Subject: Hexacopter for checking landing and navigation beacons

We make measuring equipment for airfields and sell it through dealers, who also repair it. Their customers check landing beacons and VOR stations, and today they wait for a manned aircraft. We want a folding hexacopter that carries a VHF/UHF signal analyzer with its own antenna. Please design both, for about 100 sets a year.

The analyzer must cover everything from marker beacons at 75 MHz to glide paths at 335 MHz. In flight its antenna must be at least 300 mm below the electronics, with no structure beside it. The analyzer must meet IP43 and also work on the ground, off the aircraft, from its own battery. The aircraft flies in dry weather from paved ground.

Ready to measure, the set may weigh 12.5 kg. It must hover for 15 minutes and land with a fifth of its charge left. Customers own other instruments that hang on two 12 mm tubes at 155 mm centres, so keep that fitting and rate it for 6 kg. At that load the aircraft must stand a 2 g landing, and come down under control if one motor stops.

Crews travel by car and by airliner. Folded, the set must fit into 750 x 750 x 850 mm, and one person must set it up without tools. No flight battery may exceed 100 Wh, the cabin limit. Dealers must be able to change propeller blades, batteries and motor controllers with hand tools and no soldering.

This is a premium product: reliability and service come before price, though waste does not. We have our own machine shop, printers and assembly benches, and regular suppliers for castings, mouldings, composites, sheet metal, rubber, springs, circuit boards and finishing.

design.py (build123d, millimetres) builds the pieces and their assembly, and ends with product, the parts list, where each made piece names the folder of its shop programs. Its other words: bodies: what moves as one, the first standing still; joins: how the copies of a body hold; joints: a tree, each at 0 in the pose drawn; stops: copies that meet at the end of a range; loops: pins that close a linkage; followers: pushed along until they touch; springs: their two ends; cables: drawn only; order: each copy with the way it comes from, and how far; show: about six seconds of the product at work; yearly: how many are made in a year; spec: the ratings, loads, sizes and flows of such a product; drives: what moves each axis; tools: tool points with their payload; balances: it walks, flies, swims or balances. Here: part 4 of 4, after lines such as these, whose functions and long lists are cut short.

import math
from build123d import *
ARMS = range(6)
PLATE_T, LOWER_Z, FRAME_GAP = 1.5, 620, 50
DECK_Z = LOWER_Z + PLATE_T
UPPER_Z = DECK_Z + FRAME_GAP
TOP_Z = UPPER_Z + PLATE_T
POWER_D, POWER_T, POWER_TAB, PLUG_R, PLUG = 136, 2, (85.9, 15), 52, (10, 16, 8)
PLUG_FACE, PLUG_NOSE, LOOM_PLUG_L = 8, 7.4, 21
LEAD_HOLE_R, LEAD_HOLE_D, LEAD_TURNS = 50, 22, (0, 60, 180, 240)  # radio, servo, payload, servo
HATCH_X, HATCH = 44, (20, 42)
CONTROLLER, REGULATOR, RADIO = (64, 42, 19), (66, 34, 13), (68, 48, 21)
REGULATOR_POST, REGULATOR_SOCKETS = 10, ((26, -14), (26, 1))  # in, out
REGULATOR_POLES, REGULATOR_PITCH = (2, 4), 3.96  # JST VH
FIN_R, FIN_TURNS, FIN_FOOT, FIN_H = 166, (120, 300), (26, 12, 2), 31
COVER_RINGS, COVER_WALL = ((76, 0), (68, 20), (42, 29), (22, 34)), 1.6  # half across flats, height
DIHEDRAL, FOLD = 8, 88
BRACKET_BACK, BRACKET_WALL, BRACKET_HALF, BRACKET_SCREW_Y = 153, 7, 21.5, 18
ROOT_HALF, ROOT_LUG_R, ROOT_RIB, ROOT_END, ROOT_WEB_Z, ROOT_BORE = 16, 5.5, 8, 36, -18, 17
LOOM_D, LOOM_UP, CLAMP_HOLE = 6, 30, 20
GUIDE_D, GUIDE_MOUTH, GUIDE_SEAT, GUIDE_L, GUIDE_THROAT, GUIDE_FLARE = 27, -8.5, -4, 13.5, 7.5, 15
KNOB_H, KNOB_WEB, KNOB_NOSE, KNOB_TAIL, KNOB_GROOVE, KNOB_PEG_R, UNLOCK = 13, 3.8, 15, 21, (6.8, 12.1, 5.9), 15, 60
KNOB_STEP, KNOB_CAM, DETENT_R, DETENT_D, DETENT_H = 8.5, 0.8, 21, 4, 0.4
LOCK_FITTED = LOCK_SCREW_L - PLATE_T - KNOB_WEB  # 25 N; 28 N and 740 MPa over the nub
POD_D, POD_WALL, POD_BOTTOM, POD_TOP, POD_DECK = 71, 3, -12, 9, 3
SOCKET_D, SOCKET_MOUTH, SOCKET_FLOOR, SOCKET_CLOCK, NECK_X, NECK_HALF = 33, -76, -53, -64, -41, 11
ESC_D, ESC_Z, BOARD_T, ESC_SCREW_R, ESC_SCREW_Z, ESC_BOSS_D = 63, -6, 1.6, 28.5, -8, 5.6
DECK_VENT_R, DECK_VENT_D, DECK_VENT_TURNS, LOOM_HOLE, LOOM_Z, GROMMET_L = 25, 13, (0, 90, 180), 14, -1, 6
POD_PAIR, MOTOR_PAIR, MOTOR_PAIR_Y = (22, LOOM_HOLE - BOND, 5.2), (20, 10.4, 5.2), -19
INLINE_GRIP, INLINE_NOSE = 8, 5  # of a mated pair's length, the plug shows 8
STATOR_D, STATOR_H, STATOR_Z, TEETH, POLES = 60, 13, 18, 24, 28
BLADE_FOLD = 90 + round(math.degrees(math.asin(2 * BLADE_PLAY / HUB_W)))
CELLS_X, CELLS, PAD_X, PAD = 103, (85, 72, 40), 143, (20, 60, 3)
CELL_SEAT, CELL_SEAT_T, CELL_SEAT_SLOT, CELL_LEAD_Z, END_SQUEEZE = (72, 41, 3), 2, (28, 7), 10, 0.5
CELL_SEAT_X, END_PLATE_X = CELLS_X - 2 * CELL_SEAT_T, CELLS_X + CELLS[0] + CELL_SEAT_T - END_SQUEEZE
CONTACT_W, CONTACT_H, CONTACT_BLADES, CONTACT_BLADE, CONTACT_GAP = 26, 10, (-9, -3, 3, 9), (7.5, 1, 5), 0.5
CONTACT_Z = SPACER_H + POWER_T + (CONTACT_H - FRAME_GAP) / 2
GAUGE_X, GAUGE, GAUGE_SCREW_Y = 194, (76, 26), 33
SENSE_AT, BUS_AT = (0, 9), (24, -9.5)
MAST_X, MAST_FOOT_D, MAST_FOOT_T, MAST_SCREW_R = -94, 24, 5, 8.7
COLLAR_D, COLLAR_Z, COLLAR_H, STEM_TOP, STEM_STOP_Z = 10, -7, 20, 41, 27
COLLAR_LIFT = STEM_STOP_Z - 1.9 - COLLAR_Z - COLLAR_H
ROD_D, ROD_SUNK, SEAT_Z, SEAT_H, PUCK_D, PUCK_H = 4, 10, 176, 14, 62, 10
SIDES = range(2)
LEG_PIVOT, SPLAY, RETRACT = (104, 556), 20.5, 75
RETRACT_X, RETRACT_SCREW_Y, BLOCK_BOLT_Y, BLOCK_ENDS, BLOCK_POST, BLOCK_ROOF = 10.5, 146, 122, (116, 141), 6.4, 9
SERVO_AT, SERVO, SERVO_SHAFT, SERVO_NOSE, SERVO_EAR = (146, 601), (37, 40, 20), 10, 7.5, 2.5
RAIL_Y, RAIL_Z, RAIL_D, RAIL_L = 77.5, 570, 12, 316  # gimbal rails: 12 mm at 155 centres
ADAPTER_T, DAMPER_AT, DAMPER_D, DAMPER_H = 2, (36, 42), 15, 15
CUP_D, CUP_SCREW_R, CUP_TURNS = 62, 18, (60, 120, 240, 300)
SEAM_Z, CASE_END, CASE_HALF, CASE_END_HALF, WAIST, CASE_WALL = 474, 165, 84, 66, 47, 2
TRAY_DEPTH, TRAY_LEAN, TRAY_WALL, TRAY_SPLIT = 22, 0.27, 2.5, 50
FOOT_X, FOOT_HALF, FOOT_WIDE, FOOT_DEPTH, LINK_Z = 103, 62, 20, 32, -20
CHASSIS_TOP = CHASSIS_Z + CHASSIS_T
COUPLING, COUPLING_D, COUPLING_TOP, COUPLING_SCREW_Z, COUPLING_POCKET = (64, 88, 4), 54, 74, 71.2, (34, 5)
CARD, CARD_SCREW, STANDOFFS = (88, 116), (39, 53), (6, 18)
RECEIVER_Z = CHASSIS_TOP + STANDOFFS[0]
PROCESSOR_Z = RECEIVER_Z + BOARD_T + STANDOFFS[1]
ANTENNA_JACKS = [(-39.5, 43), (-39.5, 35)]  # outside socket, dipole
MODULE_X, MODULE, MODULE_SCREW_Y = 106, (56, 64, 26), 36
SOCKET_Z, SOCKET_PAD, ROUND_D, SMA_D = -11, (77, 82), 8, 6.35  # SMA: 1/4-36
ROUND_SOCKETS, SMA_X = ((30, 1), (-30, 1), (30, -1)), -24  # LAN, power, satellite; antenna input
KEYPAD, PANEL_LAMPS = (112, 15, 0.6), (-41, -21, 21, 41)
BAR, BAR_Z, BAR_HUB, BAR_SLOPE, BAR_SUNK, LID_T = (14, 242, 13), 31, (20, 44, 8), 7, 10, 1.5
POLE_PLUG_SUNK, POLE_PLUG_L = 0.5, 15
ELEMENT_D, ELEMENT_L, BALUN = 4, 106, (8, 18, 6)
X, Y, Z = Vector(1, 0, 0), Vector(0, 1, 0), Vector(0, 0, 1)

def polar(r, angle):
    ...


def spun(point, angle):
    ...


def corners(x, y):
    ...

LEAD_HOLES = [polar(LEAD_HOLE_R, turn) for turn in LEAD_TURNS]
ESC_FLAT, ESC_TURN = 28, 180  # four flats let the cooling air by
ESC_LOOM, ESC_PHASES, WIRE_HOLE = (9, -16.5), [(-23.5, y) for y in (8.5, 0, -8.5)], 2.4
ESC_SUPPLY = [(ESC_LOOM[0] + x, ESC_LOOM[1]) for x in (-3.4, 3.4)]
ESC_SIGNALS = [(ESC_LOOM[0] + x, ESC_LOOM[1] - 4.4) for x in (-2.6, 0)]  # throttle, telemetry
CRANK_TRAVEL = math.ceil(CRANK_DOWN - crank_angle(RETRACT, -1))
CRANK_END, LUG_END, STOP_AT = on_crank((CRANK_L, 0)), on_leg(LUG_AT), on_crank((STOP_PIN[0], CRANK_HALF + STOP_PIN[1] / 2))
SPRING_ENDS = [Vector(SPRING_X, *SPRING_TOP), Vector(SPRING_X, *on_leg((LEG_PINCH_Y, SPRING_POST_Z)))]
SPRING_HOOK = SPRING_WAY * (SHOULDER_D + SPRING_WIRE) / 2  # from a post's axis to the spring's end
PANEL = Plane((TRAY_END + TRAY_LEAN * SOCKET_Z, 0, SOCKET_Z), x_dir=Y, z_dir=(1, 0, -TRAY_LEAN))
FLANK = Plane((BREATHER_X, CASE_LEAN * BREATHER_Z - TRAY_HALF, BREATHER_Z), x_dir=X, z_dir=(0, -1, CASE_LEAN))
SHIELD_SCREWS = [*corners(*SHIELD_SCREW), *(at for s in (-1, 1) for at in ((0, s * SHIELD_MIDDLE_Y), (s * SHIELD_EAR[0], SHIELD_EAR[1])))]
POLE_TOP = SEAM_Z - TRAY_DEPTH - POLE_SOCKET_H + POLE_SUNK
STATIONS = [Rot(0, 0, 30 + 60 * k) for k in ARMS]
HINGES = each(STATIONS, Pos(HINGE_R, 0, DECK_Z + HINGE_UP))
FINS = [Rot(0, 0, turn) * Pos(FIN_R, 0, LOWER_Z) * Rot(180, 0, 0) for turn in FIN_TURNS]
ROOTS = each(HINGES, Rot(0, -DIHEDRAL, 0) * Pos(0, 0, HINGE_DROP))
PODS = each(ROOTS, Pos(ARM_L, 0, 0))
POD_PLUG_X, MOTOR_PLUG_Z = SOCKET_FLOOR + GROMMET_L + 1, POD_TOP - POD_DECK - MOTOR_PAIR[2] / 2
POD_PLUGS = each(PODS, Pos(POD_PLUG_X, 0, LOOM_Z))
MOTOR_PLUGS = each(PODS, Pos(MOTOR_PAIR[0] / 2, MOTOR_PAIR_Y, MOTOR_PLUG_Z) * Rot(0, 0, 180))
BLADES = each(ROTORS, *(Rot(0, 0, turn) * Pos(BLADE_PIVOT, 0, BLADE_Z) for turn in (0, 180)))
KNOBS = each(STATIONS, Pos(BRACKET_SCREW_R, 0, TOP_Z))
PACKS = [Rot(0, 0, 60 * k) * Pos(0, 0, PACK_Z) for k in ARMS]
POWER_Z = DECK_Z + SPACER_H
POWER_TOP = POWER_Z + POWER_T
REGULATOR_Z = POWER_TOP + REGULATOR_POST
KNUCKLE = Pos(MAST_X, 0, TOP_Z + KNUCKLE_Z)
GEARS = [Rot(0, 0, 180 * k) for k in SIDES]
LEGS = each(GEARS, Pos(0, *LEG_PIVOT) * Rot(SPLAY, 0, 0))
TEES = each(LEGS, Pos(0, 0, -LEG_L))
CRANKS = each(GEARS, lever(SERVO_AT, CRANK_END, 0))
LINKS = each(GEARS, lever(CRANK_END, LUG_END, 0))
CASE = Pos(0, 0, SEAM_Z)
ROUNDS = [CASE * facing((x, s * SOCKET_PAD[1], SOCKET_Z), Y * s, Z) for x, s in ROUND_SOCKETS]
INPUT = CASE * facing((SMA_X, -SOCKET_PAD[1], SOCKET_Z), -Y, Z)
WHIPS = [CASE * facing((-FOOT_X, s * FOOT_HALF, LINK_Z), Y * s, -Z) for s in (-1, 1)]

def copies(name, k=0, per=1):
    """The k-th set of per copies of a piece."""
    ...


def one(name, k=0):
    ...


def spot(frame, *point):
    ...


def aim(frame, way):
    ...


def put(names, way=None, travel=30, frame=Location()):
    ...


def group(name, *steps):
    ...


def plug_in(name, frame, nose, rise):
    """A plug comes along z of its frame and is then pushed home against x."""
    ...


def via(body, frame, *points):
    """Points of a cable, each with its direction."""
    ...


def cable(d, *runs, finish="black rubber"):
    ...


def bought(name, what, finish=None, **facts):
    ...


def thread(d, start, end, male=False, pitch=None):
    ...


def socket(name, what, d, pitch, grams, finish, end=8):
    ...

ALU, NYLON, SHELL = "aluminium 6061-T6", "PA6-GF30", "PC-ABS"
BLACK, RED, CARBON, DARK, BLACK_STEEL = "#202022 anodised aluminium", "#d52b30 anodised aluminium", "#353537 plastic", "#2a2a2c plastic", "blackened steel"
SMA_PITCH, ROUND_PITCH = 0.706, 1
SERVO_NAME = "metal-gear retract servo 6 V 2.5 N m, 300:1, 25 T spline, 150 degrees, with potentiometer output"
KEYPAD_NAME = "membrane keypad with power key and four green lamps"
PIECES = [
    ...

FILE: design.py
    bought("Satellite puck", "GNSS receiver with compass 5 V 0.5 W", DARK, material="ABS", grams=35),
    bought("Servo", SERVO_NAME, DARK, material=ALU, grams=62),
    bought("Servo output", SERVO_NAME, "steel", material="steel C45", grams=2.4),
    bought("Loom grommet", "slit cable grommet 6 x 14 x 6", "black rubber", material="rubber EPDM"),
    bought("Loom relief", "slit strain relief grommet 6 x 20 x 7", "black rubber", material="rubber EPDM"),
    bought("Lead grommet", "cable grommet 19 x 22 x 3", "black rubber", material="rubber EPDM"),
    bought("Hatch trim", "edge trim for 1.5 sheet, cut to length", "black rubber", material="rubber EPDM"),
    bought("Pillar grommet", "sealing grommet 8 x 11 x 2", "black rubber", material="rubber EPDM"),
    bought("Hood seal", "self-adhesive closed-cell EPDM foam tape 3 x 2, cut to length", "black foam", material="foam"),
    bought("Brace cap", "tube end cap 10", "black rubber", material="rubber"),
    bought("Damper", "rubber buffer 15 x 15, 40 Shore A, M3 both ends", "black rubber", material="rubber NR", grams=6, threads=[thread(3, (0, 0, 0), (0, 0, 5)), thread(3, (0, 0, DAMPER_H), (0, 0, DAMPER_H - 5))]),
    bought("Breather", "self-adhesive pressure vent 13, membrane on a polyester ring", "black plastic", material="PET"),
    bought("Keypad", KEYPAD_NAME, "#e8e8e6 plastic", material="PET", grams=2),
    bought("Panel lamp", KEYPAD_NAME, "#30d040 plastic", material="PET"),
    bought("Analyzer battery", "lithium-ion pack 14.4 V 2 Ah with protection and thermistor", "black plastic", material="ABS", grams=200),
    bought("Link module", "wireless data link module 2.4 GHz 9 V 4 W", "aluminium", material=ALU, grams=120),
    # Each M8 socket has its own pin pattern, so that the supply's plug enters no other
    socket("Round socket", "M8 round panel socket 4 A, 3-pole, A-coded", ROUND_D, ROUND_PITCH, 8, "chrome"),
    socket("LAN socket", "M8 round panel socket 4 A, 4-pole, D-coded", ROUND_D, ROUND_PITCH, 8, "chrome"),
    socket("Satellite socket", "M8 round panel socket 4 A, 4-pole, A-coded", ROUND_D, ROUND_PITCH, 8, "chrome"),
    socket("Input socket", "SMA bulkhead socket 50 ohm, long", SMA_D, SMA_PITCH, 4, "brass"),
    socket("Link socket", "SMA bulkhead socket 50 ohm", SMA_D, SMA_PITCH, 3, "brass"),
    socket("Dipole socket", "BMA blind-mate bulkhead socket 50 ohm with angled lead", SMA_D, SMA_PITCH, 4, "brass", 4),
    bought("Dipole plug", "BMA blind-mate cable plug 50 ohm, floating in its sleeve", "brass", material="brass C360", grams=5),
    bought("Round nut", "panel nut for M8 socket", "chrome", material="brass C360", threads=[thread(ROUND_D, (0, 0, 0), (0, 0, 2.5), pitch=ROUND_PITCH)]),
    bought("SMA nut", "panel nut 1/4-36", "brass", material="brass C360", threads=[thread(SMA_D, (0, 0, 0), (0, 0, 2.5), pitch=SMA_PITCH)]),
    bought("Supply plug", "angled M8 plug 4 A, 3-pole, A-coded", "black plastic", material="PA6", grams=8, threads=[thread(ROUND_D, (0, 0, 3), (0, 0, 8.5), pitch=ROUND_PITCH)]),
    bought("Link antenna", "2.4 GHz rod antenna with SMA plug", DARK, material="ABS", grams=20, threads=[thread(SMA_D, (0, 0, 3), (0, 0, 8.5), pitch=SMA_PITCH)]),
    bought("Balun", "potted active balun 70 to 410 MHz, high-impedance input, 50 ohm output, 5 V 30 mA through its lead", "black plastic", material="PA6", grams=3),
]


def blade(k, i):
    return one("Left blade" if k % 2 else "Right blade", k // 2 * 2 + i)


def members(k, **counts):
    return [copy for name, per in counts.items() for copy in copies(name.replace("_", " "), k, per)]


BODIES, JOINS, JOINTS, STOPS, DRIVES, LOOPS, SPRINGS, CABLES, FOLLOWERS = {"frame": ["Lower plate-1"]}, [], [], [], [], [], [], [], []
BRACKET_STEPS, ARM_STEPS, PACK_STEPS, PROP_STEPS, GEAR_STEPS, LEG_STEPS = [], [], [], [], [], []


def hinge(name, on, frame, axis, moves=None, **facts):
    JOINTS.append({"name": name, "type": "hinge", "on": on, "moves": moves or name, "at": spot(frame, 0, 0, 0), "axis": aim(frame, axis), **facts})


def stop(joint, at, *between):
    STOPS.append({"joint": joint, "at": at, "between": list(between)})


def join(how, base, *others):
    JOINS.extend([other, base, how] for other in others)


for k in ARMS:
    arm, rotor, lock, pod, root, pack = f"arm {k + 1}", f"rotor {k + 1}", f"lock {k + 1}", PODS[k], ROOTS[k], PACKS[k]
    c = lambda name: one(name, k)
    BODIES[lock] = [c("Lock knob")]
    BODIES[arm] = members(k, Arm_root=1, Hinge_screw=2, Loom_guide=1, Lock_stud=1, Arm_tube=1, Ferrule=1, Root_screw=2, Motor_mount=1, Loom_grommet=1, Pod_socket=1, Pod_plug=1, Motor_socket=1, Motor_plug=1,
                          Mount_screw=2, Mount_set_screw=1, Speed_controller=1, Vent_cover=1, Vent_screw=4, Motor_base=1, Motor_screw=4, Stator=1, Outer_ring=2, Preload_washer=1)
    BODIES[rotor] = members(k, Bell=1, Magnet_ring=1, Motor_shaft=1, Inner_ring=2, Shim=1, Bearing_spacer=1, Retainer=1, Retainer_screw=1, Hub=1, Hub_cap=1, Hub_screw=2, Thrust_washer=4,
                            Blade_spring=2, Blade_screw=2, Blade_washer=2, Blade_nut=2)
    hinge(lock, "frame", KNOBS[k], Z, type="turn-slide", range={"turn": [0, UNLOCK], "slide": [0, DETENT_H]}, holds_by=[c("Lock knob"), "Upper plate-1"])
    SPRINGS.append({"copy": c("Lock spring"), "from": [lock, spot(KNOBS[k], 0, 0, KNOB_WEB)], "to": ["frame", spot(KNOBS[k], 0, 0, KNOB_WEB + LOCK_FITTED)]})
    FOLLOWERS.append({"joint": f"{lock}.slide", "between": [c("Lock knob"), "Upper plate-1"], "toward": -1})
    hinge(arm, "frame", HINGES[k], Y, range=[0, FOLD], after={f"{lock}.turn": UNLOCK}, holds_by=[c("Lock knob"), c("Lock stud")])
    hinge(rotor, arm, pod * Pos(0, 0, STATOR_Z), Z)
    for at in (0, UNLOCK):
        stop(f"{lock}.turn", at, c("Lock knob"), "Upper plate-1")
    stop(arm, 0, c("Arm root"), c("Hinge bracket"))
    stop(arm, FOLD, c("Arm root"), c("Buffer"))
    for i in range(2):
        name = f"blade {2 * k + i + 1}"
        BODIES[name] = [blade(k, i)]
        hinge(name, rotor, BLADES[2 * k + i], Z, range=[-BLADE_FOLD, BLADE_FOLD], holds_by=[one("Thrust washer", 4 * k + 2 * i + 1), blade(k, i)])
        for at in (-BLADE_FOLD, BLADE_FOLD):
            stop(name, at, blade(k, i), c("Hub"))
    DRIVES.append({"joint": rotor, "by": [c("Stator"), c("Magnet ring")], "rated": 0.9, "peak": 1.4, "speed": 4800 * 6})  # 0.0735 N m an ampere
    outer, inner = copies("Outer ring", k, 2), copies("Inner ring", k, 2)
    bushes, pivots, washers = copies("Arm bush", k, 2), copies("Hinge screw", k, 2), copies("Thrust washer", k, 4)
    roof_pads, nose_pads = copies("Pack pad", k, 2), copies("Pack pad", len(ARMS) + k, 2)
    join("press", c("Hinge bracket"), c("Loom relief"), *bushes)
    join("glue", c("Hinge bracket"), c("Buffer"))
    join("press", c("Arm root"), c("Lock stud"))
    join("glue", c("Arm root"), c("Loom guide"))
    join("glue", c("Arm tube"), c("Arm root"), c("Ferrule"))
    join("clamp", c("Motor mount"), c("Arm tube"))
    join("press", c("Motor mount"), c("Loom grommet"))
    join("glue", c("Motor mount"), c("Pod socket"), c("Motor socket"))
    join("press", c("Pod socket"), c("Pod plug"))
    join("press", c("Motor socket"), c("Motor plug"))
    join("press", c("Power plug"), c("Loom plug"))
    join("press", c("Motor base"), outer[0])
    join("glue", c("Motor base"), c("Stator"))
    join("glue", c("Bell"), c("Magnet ring"))
    join("press", c("Motor shaft"), c("Bell"))
    join("solder", "Power board-1", c("Power plug"), c("Bay contact"))
    join("snap", c("Bay"), c("Pack tub"))
    join("glue", "Upper plate-1", *roof_pads)
    join("glue", c("Pack tub"), *nose_pads)
    join("glue", c("Seat plate"), c("Pack socket"), c("Seat pad"))
    join("glue", c("End plate"), c("End pad"))
    join("glue", c("Cells"), c("Seat pad"), c("End pad"), *copies("Cell pad", k, 2))
    join("weld", c("Pack tub"), c("Pack cap"))
    join("glue", c("Pack cap"), c("Light guide"))
    join("solder", c("Gauge board"), c("Pack button"))
    BRACKET_STEPS.append(group(f"bracket {k + 1}", put(c("Hinge bracket")), *(put(bush, Y * s, 8, root) for bush, s in zip(bushes, (-1, 1))), put(c("Buffer"), X, 15, STATIONS[k])))
    ARM_STEPS += [
        group(f"bell {k + 1}", put(c("Bell")), put(c("Magnet ring"), -Z, 20, pod), put(c("Motor shaft"), Z, 35, pod), put(c("Shim"), -Z, 30, pod)),
        group(f"motor {k + 1}", put(c("Motor base")), put([outer[0], inner[0]], -Z, 12, pod), put(c("Bearing spacer"), Z, 23, pod), put(c("Preload washer"), Z, 10, pod), put([outer[1], inner[1]], Z, 10, pod),
              put(c("Stator"), Z, 20, pod), put(f"@bell {k + 1}", Z, 30, pod), put(c("Retainer"), -Z, 6, pod), put(c("Retainer screw"), -Z, 14, pod)),
        group(f"root {k + 1}", put(c("Arm root")), put(c("Loom guide"), -X, 22, root), put(c("Lock stud"), Z, 10, root)),
        group(arm, put(c("Motor mount")), put(f"@motor {k + 1}", Z, 10, pod), put(copies("Motor screw", k, 4), -Z, 35, pod), put(c("Motor socket"), -Z, 22, pod), put(c("Pod socket"), -X, 50, pod),
              put(c("Loom grommet"), -X, 35, pod), plug_in(c("Motor plug"), MOTOR_PLUGS[k], INLINE_NOSE, -22), plug_in(c("Pod plug"), POD_PLUGS[k], INLINE_NOSE, -22),
              put(c("Speed controller"), -Z, 15, pod), put(c("Vent cover"), -Z, 12, pod), put(copies("Vent screw", k, 4), -Z, 16, pod),
              put(c("Arm tube"), -X, 30, pod), put(c("Mount set screw"), Z, 8, pod), put(copies("Mount screw", k, 2), Y, 25, pod),
              put(c("Ferrule"), -X, 38, root), put(f"@root {k + 1}", -X, 40, root), put(copies("Root screw", k, 2), -Z, 22, root)),
        put(f"@{arm}", X, 40, root), *(put(pivot, Y * s, 16, root) for pivot, s in zip(pivots, (-1, 1))), put(c("Loom relief"), -X, 10, STATIONS[k])]
    PACK_STEPS += [
        group(f"gauge {k + 1}", put(c("Gauge board")), put(c("Pack button"), X, 10, pack)),
        group(f"pack cap {k + 1}", put(c("Pack cap")), put(c("Light guide"), -X, 45, pack), put(f"@gauge {k + 1}", -X, 45, pack), put(copies("Gauge screw", k, 2), -X, 45, pack)),
        group(f"cells {k + 1}", put(c("Cells")), put(c("End pad"), X, 8, pack), put(c("End plate"), X, 8, pack), put(c("Seat pad"), -X, 8, pack), put(c("Seat plate"), -X, 8, pack), put(c("Pack socket"), -X, 8, pack),
              *(put(foam, Z * s, 8, pack) for foam, s in zip(copies("Cell pad", k, 2), (1, -1)))),
        group(f"pack {k + 1}", put(c("Pack tub")), put(f"@cells {k + 1}", X, 80, pack), put(copies("Pack screw", k, 2), -X, 12, pack), put(f"@pack cap {k + 1}", X, 35, pack), put(nose_pads, -X, 6, pack)),
        put(f"@pack {k + 1}", X, 110, pack)]
    PROP_STEPS += [
        group(f"propeller {k + 1}", put(c("Hub")), put(washers[::2], Z, 12, pod), put([blade(k, 0), blade(k, 1)], Z, 25, pod), put(washers[1::2], Z, 10, pod), put(copies("Blade spring", k, 2), Z, 10, pod),
              put(c("Hub cap"), Z, 10, pod), put(copies("Blade screw", k, 2), Z, 25, pod), put(copies("Blade washer", k, 2), -Z, 8, pod), put(copies("Blade nut", k, 2), -Z, 8, pod)),
        put(f"@propeller {k + 1}", Z, 10, pod), put(copies("Hub screw", k, 2), Z, 25, pod)]

for k in SIDES:
    leg, crank, links, gear, tee = f"leg {k + 1}", f"crank {k + 1}", f"links {k + 1}", GEARS[k], TEES[k]
    c = lambda name: one(name, k)
    BODIES[crank] = members(k, Servo_output=1, Crank=1)
    BODIES[links] = members(k, Link=2, Link_pin=2)
    BODIES[leg] = members(k, Leg_socket=1, Leg_bush=2, Socket_screw=2, Lower_spring_post=1, Leg_tube=1, Leg_bolt=1, Leg_collar=1, Collar_screw=1, Tee_half=2, Tee_screw=4, Tee_nut=4, Skid=1, Bumper=2)
    hinge(crank, "frame", CRANKS[k], -Z, range=[0, CRANK_TRAVEL])
    hinge(links, crank, LINKS[k], Z)
    hinge(leg, "frame", LEGS[k], X, range=[-1.5, RETRACT + 1])
    LOOPS.append({"between": [links, leg], "at": spot(gear, 0, *LUG_END), "axis": aim(gear, X)})
    stop(crank, 0, c("Crank"), c("Stop pin"))
    DRIVES.append({"joint": crank, "by": [c("Servo"), c("Servo output")], "rated": 1.2, "peak": 2.5, "speed": 40})
    SPRINGS.append({"copy": c("Spring"), "from": ["frame", spot(gear, *(SPRING_ENDS[0] - SPRING_HOOK))], "to": [leg, spot(gear, *(SPRING_ENDS[1] + SPRING_HOOK))]})
    pair, pins, halves = copies("Link", k, 2), copies("Link pin", k, 2), copies("Tee half", k, 2)
    join("press", c("Retract bracket"), c("Stop pin"), c("Crank pin"))
    join("press", c("Leg socket"), *copies("Leg bush", k, 2))
    join("clamp", c("Leg tube"), c("Leg socket"), c("Leg collar"), *halves)
    join("press", c("Skid"), *copies("Bumper", k, 2))
    for link in pair:
        join("press", link, *pins)
    GEAR_STEPS += [
        group(f"socket {k + 1}", put(c("Leg socket")), *(put(bush, X * s, 16, gear) for bush, s in zip(copies("Leg bush", k, 2), (-1, 1)))),
        group(f"retract {k + 1}", put(c("Retract bracket")), put(c("Crank"), -Z, 35, gear), put(c("Crank pin"), -X, 20, gear), put(c("Stop pin"), X, 20, gear),
              put([c("Servo"), c("Servo output")], X, 20, gear), put(copies("Servo screw", k, 4), X, 30, gear), put(f"@socket {k + 1}", -Z, 25, LEGS[k]), put(c("Leg pin"), -X, 38, gear), put(c("Leg nut"), X, 10, gear),
              put(pair[0], Y, 40, gear), put(pins, -X, 22, gear), put(pair[1], -X, 20, gear), put(c("Spring"), -X, 10, gear), put([c("Upper spring post"), c("Lower spring post")], -X, 28, gear),
              put(c("Servo guard"), Y, 8, gear), put(copies("Guard screw", k, 2), Y, 10, gear)),
        put(f"@retract {k + 1}", -Z, 10), put(copies("Retract screw", k, 2), Z, 12)]
    LEG_STEPS += [
        group(leg, put(halves[1]), put([c("Skid"), c("Leg tube")], Y, 20, tee), put(halves[0], Y, 20, tee), put(copies("Tee screw", k, 4), Y, 20, tee), put(copies("Tee nut", k, 4), -Y, 14, tee),
              *(put(bumper, X * s, 35, tee) for bumper, s in zip(copies("Bumper", k, 2), (-1, 1))), put(c("Leg collar"), Z, 170, tee), put(c("Collar screw"), X, 22, tee)),
        put(f"@{leg}", -Z, 35, tee), put(c("Leg bolt"), X, 35, tee), put(copies("Socket screw", k, 2), X, 22, tee)]

BODIES["mast"] = ["Mast stem-1", "Drag ring-1", "Collar stop-1", "Mast rod-1", "Puck seat-1", "Satellite puck-1"]
BODIES["mast collar"] = ["Mast collar-1"]
hinge("mast", "frame", KNUCKLE, -Y, range=[0, 90], after={"mast collar": COLLAR_LIFT}, holds_by=["Mast collar-1", "Mast base-1"])
JOINTS.append({"name": "mast collar", "type": "slide", "on": "mast", "moves": "mast collar", "at": spot(KNUCKLE, 0, 0, 0), "axis": [0, 0, 1], "range": [0, COLLAR_LIFT],
               "holds_by": ["Drag ring-1", "Mast collar-1"]})
stop("mast", 90, "Mast stem-1", "Mast base-1")
stop("mast collar", 0, "Mast collar-1", "Mast base-1")
stop("mast collar", COLLAR_LIFT, "Mast collar-1", "Collar stop-1")
join("press", "Mast base-1", "Mast pin-1")
join("glue", "Mast rod-1", "Mast stem-1", "Puck seat-1")
join("glue", "Puck seat-1", "Satellite puck-1")
join("glue", "Front tray-1", "Keypad-1")
join("glue", "Antenna pole-1", "Dipole plug-1")
join("glue", "Case cover-1", "Breather-1", *copies("Hood seal", 0, 2))
join("press", "Case cover-1", *copies("Pillar grommet", 0, 4))
join("glue", "Upper plate-1", *copies("Anchor nut", 0, 2))
join("glue", "Lower plate-1", *copies("Anchor nut", 1, 2), *copies("Radio antenna", 0, 2))
join("press", "Upper plate-1", "Hatch trim-1")
join("press", "Lower plate-1", *copies("Lead grommet", 0, 4))
join("glue", "Antenna bar-1", "Antenna pole-1", "Antenna lid-1", "Balun-1", *copies("Element", 0, 2))
join("solder", "Balun-1", *copies("Element", 0, 2))
for n, (x, y) in enumerate(corners(1, 1)):
    side, end = int(y < 0), int(x < 0)
    join("press", one("Hood", end), one("Hood insert", n))  # set with heat
    join("clamp", one("Rail", side), one("Hanger", n), one("Rail clamp", n))
    join("glue", one("Brace", side), one("Hanger", n))
    join("press", one("Brace", side), one("Brace cap", n))
    join("glue", one("Elbow", n), one("Rail", side), one("Cross tube", end))

ANALYZER_STEPS = [
    group("receiver", put("Receiver board-1"), put("Shield-1", Z, 10), put(copies("Shield screw", 0, len(SHIELD_SCREWS)), -Z, 12)),
    group("middle tray", put("Middle tray-1"),
          *(step for n, name in enumerate(("LAN socket", "Round socket", "Satellite socket")) for step in (put(one(name), -Z, 22, ROUNDS[n]), put(one("Round nut", n), Z, 12, ROUNDS[n]))),
          put("Input socket-1", -Z, 22, INPUT), put("SMA nut-1", Z, 12, INPUT)),
    group("rear tray", put("Rear tray-1"), *(step for n in SIDES for step in (put(one("Link socket", n), -Z, 16, WHIPS[n]), put(one("SMA nut", n + 1), Z, 25, WHIPS[n])))),
    group("front hood", put("Hood-1"), put(["Hood insert-1", "Hood insert-4"], -Z, 6)), group("rear hood", put("Hood-2"), put(["Hood insert-2", "Hood insert-3"], -Z, 6)),
    group("case cover", put("Case cover-1"), put(copies("Pillar grommet", 0, 4), -Z, 6), put("Hood seal-1", X, 6), put("Hood seal-2", -X, 6)),
    group("keypad", put(["Keypad-1", *copies("Panel lamp", 0, 4)])),
    group("analyzer", put("@middle tray"), put("Front tray-1", X, 10), put("@keypad", X, 10), put("@rear tray", -X, 10), put("Chassis-1", Z, 30), put(copies("Tray screw", 0, 4) + copies("Belly screw", 0, 4), -Z, 20),
          put("Dipole socket-1", Z, 35), put("SMA nut-4", -Z, 12), put(copies("Saddle", 0, 2), -Z, 30), put(copies("Saddle screw", 0, 4), -Z, 20),
          put(copies("Pillar", 0, 4), Z, 25), put(copies("Pillar screw", 0, 4), -Z, 25), put("Pole socket-1", -Z, 15), put(copies("Flange screw", 0, 3), -Z, 28),
          put(copies("Short standoff", 0, 4), Z, 25), put("@receiver", Z, 80), put(copies("Long standoff", 0, 4), Z, 25), put("Processor board-1", Z, 60), put(copies("Board screw", 0, 4), Z, 12),
          put(["Analyzer battery-1", "Link module-1"], Z, 25), put(copies("Module screw", 0, 4), Z, 35), put("@case cover", Z, 70), put("Coupling-1", Z, 10), put(copies("Pillar screw", 1, 4), Z, 22),
          put("@front hood", Z, 95), put("@rear hood", Z, 95), put(copies("Hood screw", 0, 4), -Z, 18), put("Breather-1", Z, 6, FLANK.location))]
ORDER = [
    put("Lower plate-1"), put(copies("Anchor nut", 1, 2), Z, 6), put(copies("Lead grommet", 0, 4), -Z, 6),
    *BRACKET_STEPS, *(put(f"@bracket {k + 1}", X, 30, STATIONS[k]) for k in ARMS), put(copies("Bracket screw", 0, 12), -Z, 12),
    put(["Radio-1", *copies("Radio antenna", 0, 2)], -Z, 10), put(copies("Unit screw", 1, 2), -Z, 26), *ARM_STEPS, put(copies("Bay", 0, 6), Z, 55), put(copies("Bay screw", 0, 12), -Z, 14),
    group("power board", put("Power board-1"), put(copies("Power plug", 0, 6) + copies("Bay contact", 0, 6), Z, 10),
          put(copies("Regulator post", 0, 2), Z, 12), put(copies("Regulator screw", 0, 2), -Z, 10), put("Regulator-1", Z, 10), put(copies("Regulator screw", 1, 2), Z, 20)),
    put(copies("Spacer", 0, 6), Z, 55), put("@power board", Z, 50), put(copies("Frame post", 0, 6), Z, 45), put(copies("Post screw", 0, 6), -Z, 25),
    *(plug_in(one("Loom plug", k), STATIONS[k], PLUG_NOSE, FRAME_GAP) for k in ARMS),
    group("rails", put(copies("Rail", 0, 2)), put(["Rail clamp-1", "Rail clamp-4"], X, 125), put(["Rail clamp-2", "Rail clamp-3"], -X, 125), put("Rail plate-1", -Z, 10), put(copies("Clamp screw", 0, 4), -Z, 22),
          put(["Hanger-1", "Hanger-4"], X, 45), put(["Hanger-2", "Hanger-3"], -X, 45), put(copies("Brace", 0, 2), X, 280), put(["Brace cap-1", "Brace cap-4"], X, 12), put(["Brace cap-2", "Brace cap-3"], -X, 12),
          put(["Rail screw-1", "Rail screw-2"], Y, 16), put(["Rail screw-3", "Rail screw-4"], -Y, 16),
          group("front cross", put("Cross tube-1"), put("Elbow-1", Y, 14), put("Elbow-4", -Y, 14)), put("@front cross", X, 20),
          group("rear cross", put("Cross tube-2"), put("Elbow-2", Y, 14), put("Elbow-3", -Y, 14)), put("@rear cross", -X, 20),
          put(copies("Damper", 0, 4), Z, 20), put(copies("Adapter screw", 0, 4), -Z, 12),
          group("carrier", put("Carrier plate-1"), put("Coupling cup-1", -Z, 10), put(copies("Adapter screw", 2, 4), Z, 10)), put("@carrier", Z, 85), put(copies("Adapter screw", 1, 4), Z, 12)),
    put("@rails", -Z, 25), put(copies("Hanger screw", 0, 4), Z, 60), *GEAR_STEPS,
    group("stem", put("Mast stem-1"), {"put": ["Drag ring-1"], "in_place": "opened"}),
    group("mast", put("Mast base-1"), put("@stem", Z, 12), put("Mast pin-1", -Y, 10), put("Mast collar-1", Z, 55), put("Collar stop-1", -Y, 8), put("Mast rod-1", Z, 15), put("Puck seat-1", Z, 15)),
    group("upper deck", put("Upper plate-1"), put(copies("Anchor nut", 0, 2) + copies("Pack pad", 0, 12), -Z, 8), put("Hatch trim-1", Z, 6), put("@mast", Z, 10), put(copies("Mast screw", 0, 4), -Z, 10),
          put(copies("Gear block", 0, 2), -Z, 15), put(copies("Block screw", 0, 2), Z, 12)),
    put("@upper deck", Z, 60), put(copies("Bracket screw", 1, 12) + copies("Plate screw", 0, 3), Z, 12), put(copies("Block bolt", 0, 4), Z, 65),
    put("Flight controller-1", Z, 10), put(copies("Unit screw", 0, 2), Z, 25), put("Top cover-1", Z, 25), put(copies("Cover screw", 0, 3), Z, 40),
    put("Satellite puck-1", Z, 10), put(copies("Lock knob", 0, 6), Z, 12), put(copies("Lock spring", 0, 6), Z, 14), put(copies("Lock screw", 0, 6), Z, 22), *LEG_STEPS,
    *ANALYZER_STEPS, put("@analyzer", -Z, 20), *(put(one("Coupling screw", n), (*polar(1, turn), 0), 14) for n, turn in enumerate(CUP_TURNS)), put("Supply plug-1", Y, 10),
    *(put(one("Link antenna", n), Z, 20, WHIPS[n]) for n in SIDES),
    group("dipole", put("Antenna bar-1"), put("Balun-1", -Z, 10), put(copies("Element", 0, 2), -Z, 10), put("Antenna lid-1", -Z, 6), put("Antenna pole-1", Z, 14), put("Dipole plug-1", Z, 20)),
    put("@dipole", -Z, 20), put("Pole screw-1", -X, 10), *PACK_STEPS, *PROP_STEPS]

#   22.2 V 36 A   each pack's cells, fuse and switch -> pack socket -> bay contact on the power board; sense lead with the switch's input -> gauge board
#   44.4 V 110 A  packs two in series, three in parallel -> power board -> loom plugs -> six sleeved arm looms (20 A peak, with throttle and telemetry pair) -> pod sockets and plugs
#                 -> speed controllers -> motor plugs and sockets -> three phase wires each -> stators; rotor position is sensed from the windings, braking is electric
#   Pack bus      flight controller -> power board -> each pack's data blades -> optocouplers on its gauge board, as three packs stand 22.2 V over the others
#   9 V 2 A       regulator -> power board -> flight controller and radio, with a coaxial lead to each of its antennas; 5 V from the flight controller -> satellite puck
#   6 V 5 A       regulator -> power board -> both retract servos; each has its own command from the flight controller, and its potentiometer's line back
#   18 V 3 A      regulator -> power board -> supply plug -> analyzer's processor board, which charges its 14.4 V battery; the power key switches the converters below
#   9 V 1 A       processor board -> link module, with a coaxial lead to each link antenna
#   5 V, 3.3 V    processor board -> keypad and receiver board; 5 V from there through the dipole's socket, plug and lead -> balun
#   Start: one pack, switched on, feeds regulator and flight controller with 1.5 A through its partner's bypass diode on the power board; the controller then wakes the others over the bus
#   Stop: a stick command by radio takes the throttle from all speed controllers; any pack's button switches all packs off over the bus
HERE, PLUG_END, PLUG_Z, UNDER_PLUG = Location(), PLUG_R + PLUG_FACE + LOOM_PLUG_L, POWER_TOP + PLUG[2] / 2, POWER_Z - 7
SLACK_R, SLACK_PITCH = 9, 57  # each loom is heat-set to a spiral that holds 105 mm; folding takes 40 of them, and the grommets at both ends take the pull
SLACK = [((62 + SLACK_PITCH * n / 4, *polar(SLACK_R, 90 * n)), (SLACK_PITCH / math.tau, *polar(SLACK_R, 90 * n + 90))) for n in range(19)]
CUPS_X, CUPS_Z, MOTOR_END, JACK_Z = CELLS_X - 9, CONTACT_Z + CONTACT_H / 2, MOTOR_PAIR[0] / 2, RECEIVER_Z + BOARD_T + 2


def to_gauge(s, at):
    """A lead folded beside the cells, with 80 of slack by which the cap lies aside while it is soldered, then round the end plate's edge to its place on the gauge board."""
    y, behind = s * (CELLS[1] / 2 + 3), GAUGE_X - 1.2
    return [((174, y, 12 * s), X), ((180, y, 6 * s), Z * -s), ((174, y, 0), -X), ((149, y, 0), -X), ((144.5, y, at[1] / 2), Z * -s), ((149, y, at[1]), X),
            ((behind - 4.5, y + s, at[1]), X), ((behind, y - 3.5 * s, at[1]), Y * -s), ((behind, at[0] + 5 * s, at[1]), Y * -s), ((GAUGE_X, *at), (1, -2 * s, 0))]


for k in ARMS:
    arm, pod, pack = f"arm {k + 1}", PODS[k], PACKS[k]
    CABLES += [
        *(cable(3, via("frame", pack, ((CUPS_X, y, CUPS_Z), Z), ((CUPS_X, y, CELL_LEAD_Z - 9), Z), ((CELLS_X, y, CELL_LEAD_Z), X)), finish=colour) for y, colour in ((9, "red rubber"), (-9, "black rubber"))),
        cable(1.2, via("frame", pack, ((150, -CELLS[1] / 2, -12), (2, -1, 0)), *to_gauge(-1, SENSE_AT))),
        cable(1, via("frame", pack, ((CUPS_X, 3, CUPS_Z), Z), ((CUPS_X, 3, 15), Z), ((CUPS_X, 8, 20), Y), ((CUPS_X, 28, 20.3), Y), ((CELL_SEAT_X, 33, 21.05), X), ((130, 33, 21.05), X), ((152, 39, 19.5), (4, 0, -1)), *to_gauge(1, BUS_AT))),
        cable(LOOM_D, via("frame", STATIONS[k], ((PLUG_R + PLUG_FACE + PLUG_NOSE, 0, PLUG_Z), X), ((PLUG_END, 0, PLUG_Z), X), ((BLOCK_ENDS[0], 0, DECK_Z + LOOM_UP), X), ((BRACKET_BACK + BRACKET_WALL, 0, DECK_Z + LOOM_UP), X)),
              via(arm, ROOTS[k], ((GUIDE_MOUTH + GUIDE_L, 0, 0), X), ((ROOT_END, 0, 0), X), *SLACK), via(arm, pod, ((SOCKET_FLOOR - 4, 0, LOOM_Z), X), ((POD_PLUG_X, 0, LOOM_Z), X))),
        *(cable(2, via(arm, pod, ((POD_PLUG_X + POD_PAIR[0], 3 * s, LOOM_Z), X), ((-10, 0.4, 1.9 + 1.1 * s), X), ((6, 0.4, 1.9 + 1.1 * s), X), ((12.8, 7.2, 1.9 + 1.1 * s), Y), ((6, 14, 1.9 + 1.1 * s), -X),
                       ((*spun(pad_at, ESC_TURN), ESC_Z + BOARD_T), -Z)), finish=colour) for pad_at, s, colour in zip(ESC_SUPPLY, (-1, 1), ("red rubber", "black rubber"))),
        *(cable(1, via(arm, pod, ((POD_PLUG_X + POD_PAIR[0], 0.6 * s, LOOM_Z + 1), X), ((-14, 4 + 0.6 * s, 4.8), X), ((4, 4 + 0.6 * s, 4.8), X), ((12.4 - 0.6 * s, 12.4, 4.8), Y), ((4, 20.9 - 0.6 * s, 4.8), -X),
                       ((*spun(pad_at, ESC_TURN), ESC_Z + BOARD_T), -Z)), finish="white rubber") for pad_at, s in zip(ESC_SIGNALS, (1, -1))),
        *(cable(2, via(arm, pod, ((*spun(pad_at, ESC_TURN), ESC_Z + BOARD_T), Z), ((6 - 4 * n, -2.4, 1.1 + 2.1 * n), -X), ((-MOTOR_END, -2.4, 1.1 + 2.1 * n), -X), ((-MOTOR_END - 6.8, -9.2, 1.1 + 2.1 * n), -Y),
                       ((-MOTOR_END, MOTOR_PAIR_Y + 3.2 * n, MOTOR_PLUG_Z), X))) for pad_at, n in zip(ESC_PHASES, (-1, 0, 1))),
        *(cable(2, via(arm, pod, ((MOTOR_END, MOTOR_PAIR_Y + 3.2 * n, MOTOR_PLUG_Z), X), ((MOTOR_END + 7 - n, -12 + 2 * n, MOTOR_PLUG_Z - 1), (1, 2, 0)), *(((DECK_VENT_R - 2.3 * n, 0, z), Z) for z in (POD_TOP, STATOR_Z - 2.5))))
          for n in (-1, 0, 1))]
for k, s in zip(SIDES, (1, -1)):
    x, y = LEAD_HOLES[1]
    CABLES += [
        cable(3, via("frame", GEARS[k], ((x, y, UNDER_PLUG), -Z), ((x + 1, y + 11, LOWER_Z - 8), Y), ((28, 90, LOWER_Z - 7), Y), ((30, SERVO_AT[0] + SERVO_SHAFT - SERVO[1], SERVO_AT[1] + 3), Y))),
        cable(1.8, via("frame", GEARS[k], ((-8, RADIO[1] / 2, LOWER_Z - 8), Y)), via("frame", FINS[k], ((-110, 0, 1.5), X), ((-FIN_FOOT[0] / 2, 0, 1.2), X))),
        cable(3, via("frame", GEARS[k] * CASE, ((MODULE_X - MODULE[0] / 2, 12, 2), -X), ((CARD[0] / 2, 12, PROCESSOR_Z + BOARD_T / 2), -X))),
        cable(1.8, via("frame", CASE, ((-FOOT_X, s * MODULE[1] / 2, -6), Y * s), ((-FOOT_X, s * (FOOT_HALF - TRAY_WALL - 6), LINK_Z), Y * s)))]
(INPUT_JACK, DIPOLE_JACK), EDGE_X = ((x - 1.3, y, JACK_Z) for x, y in ANTENNA_JACKS), -CARD[0] / 2 - 5
REGULATOR_WIRES = [(x, y + REGULATOR_PITCH * (n - (poles - 1) / 2), "red rubber" if n < poles - 1 else "black rubber") for (x, y), poles in zip(REGULATOR_SOCKETS, REGULATOR_POLES) for n in range(poles)]
CABLES += [
    *(cable(2, via("frame", HERE, ((x, y, POWER_TOP), Z), ((x, y, REGULATOR_Z + REGULATOR[2]), Z), ((x - 7, y, REGULATOR_Z + REGULATOR[2] + 7), -X), ((x - 14, y, REGULATOR_Z + REGULATOR[2]), -Z)), finish=colour)
      for x, y, colour in REGULATOR_WIRES),
    cable(4, via("frame", HERE, ((HATCH_X - 3, 0, POWER_TOP + 7), Z), ((HATCH_X + 1, 0, UPPER_Z), Z), ((CONTROLLER[0] / 2, 0, TOP_Z + 12), -X))),
    cable(3, via("frame", HERE, ((LEAD_HOLE_R, 0, UNDER_PLUG), -Z), ((RADIO[0] / 2, 0, LOWER_Z - 12), -X))),
    cable(1.8, via("mast", KNUCKLE, ((-11, 14, SEAT_Z + SEAT_H), -Z), ((-2, 2.5, SEAT_Z - 14), -Z), ((-2, 2.5, STEM_TOP + 16), -Z), ((-4, 7, STEM_TOP - 14), -Z)),
          via("frame", HERE, ((MAST_X - 4, 14, TOP_Z + 22), -Z), ((-COVER_RINGS[0][0] - 4, 12, TOP_Z + 5), X), ((-66, 11, TOP_Z + 5), (1, -0.3, 0)), ((-56, 6, TOP_Z + 5), (1, -0.3, 0)), ((-CONTROLLER[0] / 2, 4, TOP_Z + 7), X))),
    cable(4, via("frame", HERE, ((-LEAD_HOLE_R, 0, UNDER_PLUG), -Z), ((-LEAD_HOLE_R, 0, LOWER_Z - 4), -Z), ((-44, 40, 588), Y), ((-40, RAIL_Y, 588), Y), ((-37, 98, 560), -Z), ((-35, 97, 510), -Z)), via("frame", ROUNDS[1], ((14, 0, 14), -X))),
    *(cable(3, via("frame", CASE, ((x, s * (SOCKET_PAD[0] - 6), SOCKET_Z), Y * -s), ((x, s * (CARD[1] / 2 - 3), PROCESSOR_Z), Z))) for x, s in ROUND_SOCKETS),
    cable(1.4, via("frame", CASE, ((SMA_X, 6 - SOCKET_PAD[0], SOCKET_Z), Y), ((SMA_X - 8, -63, -9), -X), ((EDGE_X, -50, -3), Y), ((EDGE_X, INPUT_JACK[1] - 8, -2), Y), (INPUT_JACK, X))),
    cable(1.4, via("frame", CASE, ((-SMA_D / 2, 0, CHASSIS_TOP + 3), -X), ((-14, 12, CHASSIS_TOP + 1.2), (-1, 1, 0)), ((EDGE_X + 4.5, DIPOLE_JACK[1], CHASSIS_TOP + 1.2), -X), ((EDGE_X, DIPOLE_JACK[1], RECEIVER_Z - 0.5), Z), (DIPOLE_JACK, X))),
    cable(3, via("frame", CASE, ((0, 46, RECEIVER_Z + BOARD_T), Z), ((0, 46, PROCESSOR_Z), Z))),
    cable(1, via("frame", CASE * PANEL.location, ((0, 0, -KEYPAD[2]), -Z)), via("frame", CASE, ((146, 0, 2), Z), ((128, 0, 14), -X), ((70, 0, 14), -X), ((CARD[0] / 2 - 4, 0, PROCESSOR_Z + BOARD_T + 0.5), -X))),
    cable(3, via("frame", HERE, ((0, 0, BAR_Z + LID_T + 0.2 + BALUN[2]), Z), ((0, 0, POLE_TOP - POLE_PLUG_SUNK - POLE_PLUG_L), Z)))]

SPIN = lambda turns: {f"rotor {k + 1}": (360 if k % 2 else -360) * turns for k in ARMS}
LEGS_AT = lambda angle: {f"crank {k + 1}": angle for k in SIDES}

product = {
    "name": "Hexacopter with navigation signal analyzer",
    "yearly": 100,
    "pieces": {name: facts for piece in PIECES for name, facts in piece.items()},
    "bodies": BODIES,
    "joins": JOINS,
    "joints": JOINTS,
    "stops": STOPS,
    "loops": LOOPS,
    "followers": FOLLOWERS,
    "springs": SPRINGS,
    "drives": DRIVES,
    "tools": [{"on": "Coupling cup-1", "at": [0, 0, SEAM_Z + COUPLING_TOP], "payload_kg": 6}],  # the carrier's rating, of which the analyzer takes 2
    "balances": True,
    "cables": CABLES,
    "order": ORDER,
    "show": [{"move": SPIN(2), "seconds": 1.5, "steady": True},
             {"move": {**SPIN(5), **LEGS_AT(CRANK_TRAVEL)}, "seconds": 2.5, "steady": True},
             {"move": {**SPIN(8), **LEGS_AT(0)}, "seconds": 2.5, "steady": True}],
    "spec": {"grams": 11400,  # ready to fly: 9.4 kg carrier, analyzer and adapter, an estimate
             "volts": 44.4, "watts": 1460,  # in hover
             "loads": [{"on": "Hub-1", "newtons": 50, "way": aim(PODS[0], Z)}, {"on": "Coupling cup-1", "newtons": 120, "way": [0, 0, -1]}]},  # full thrust; rated payload at 2 g
}
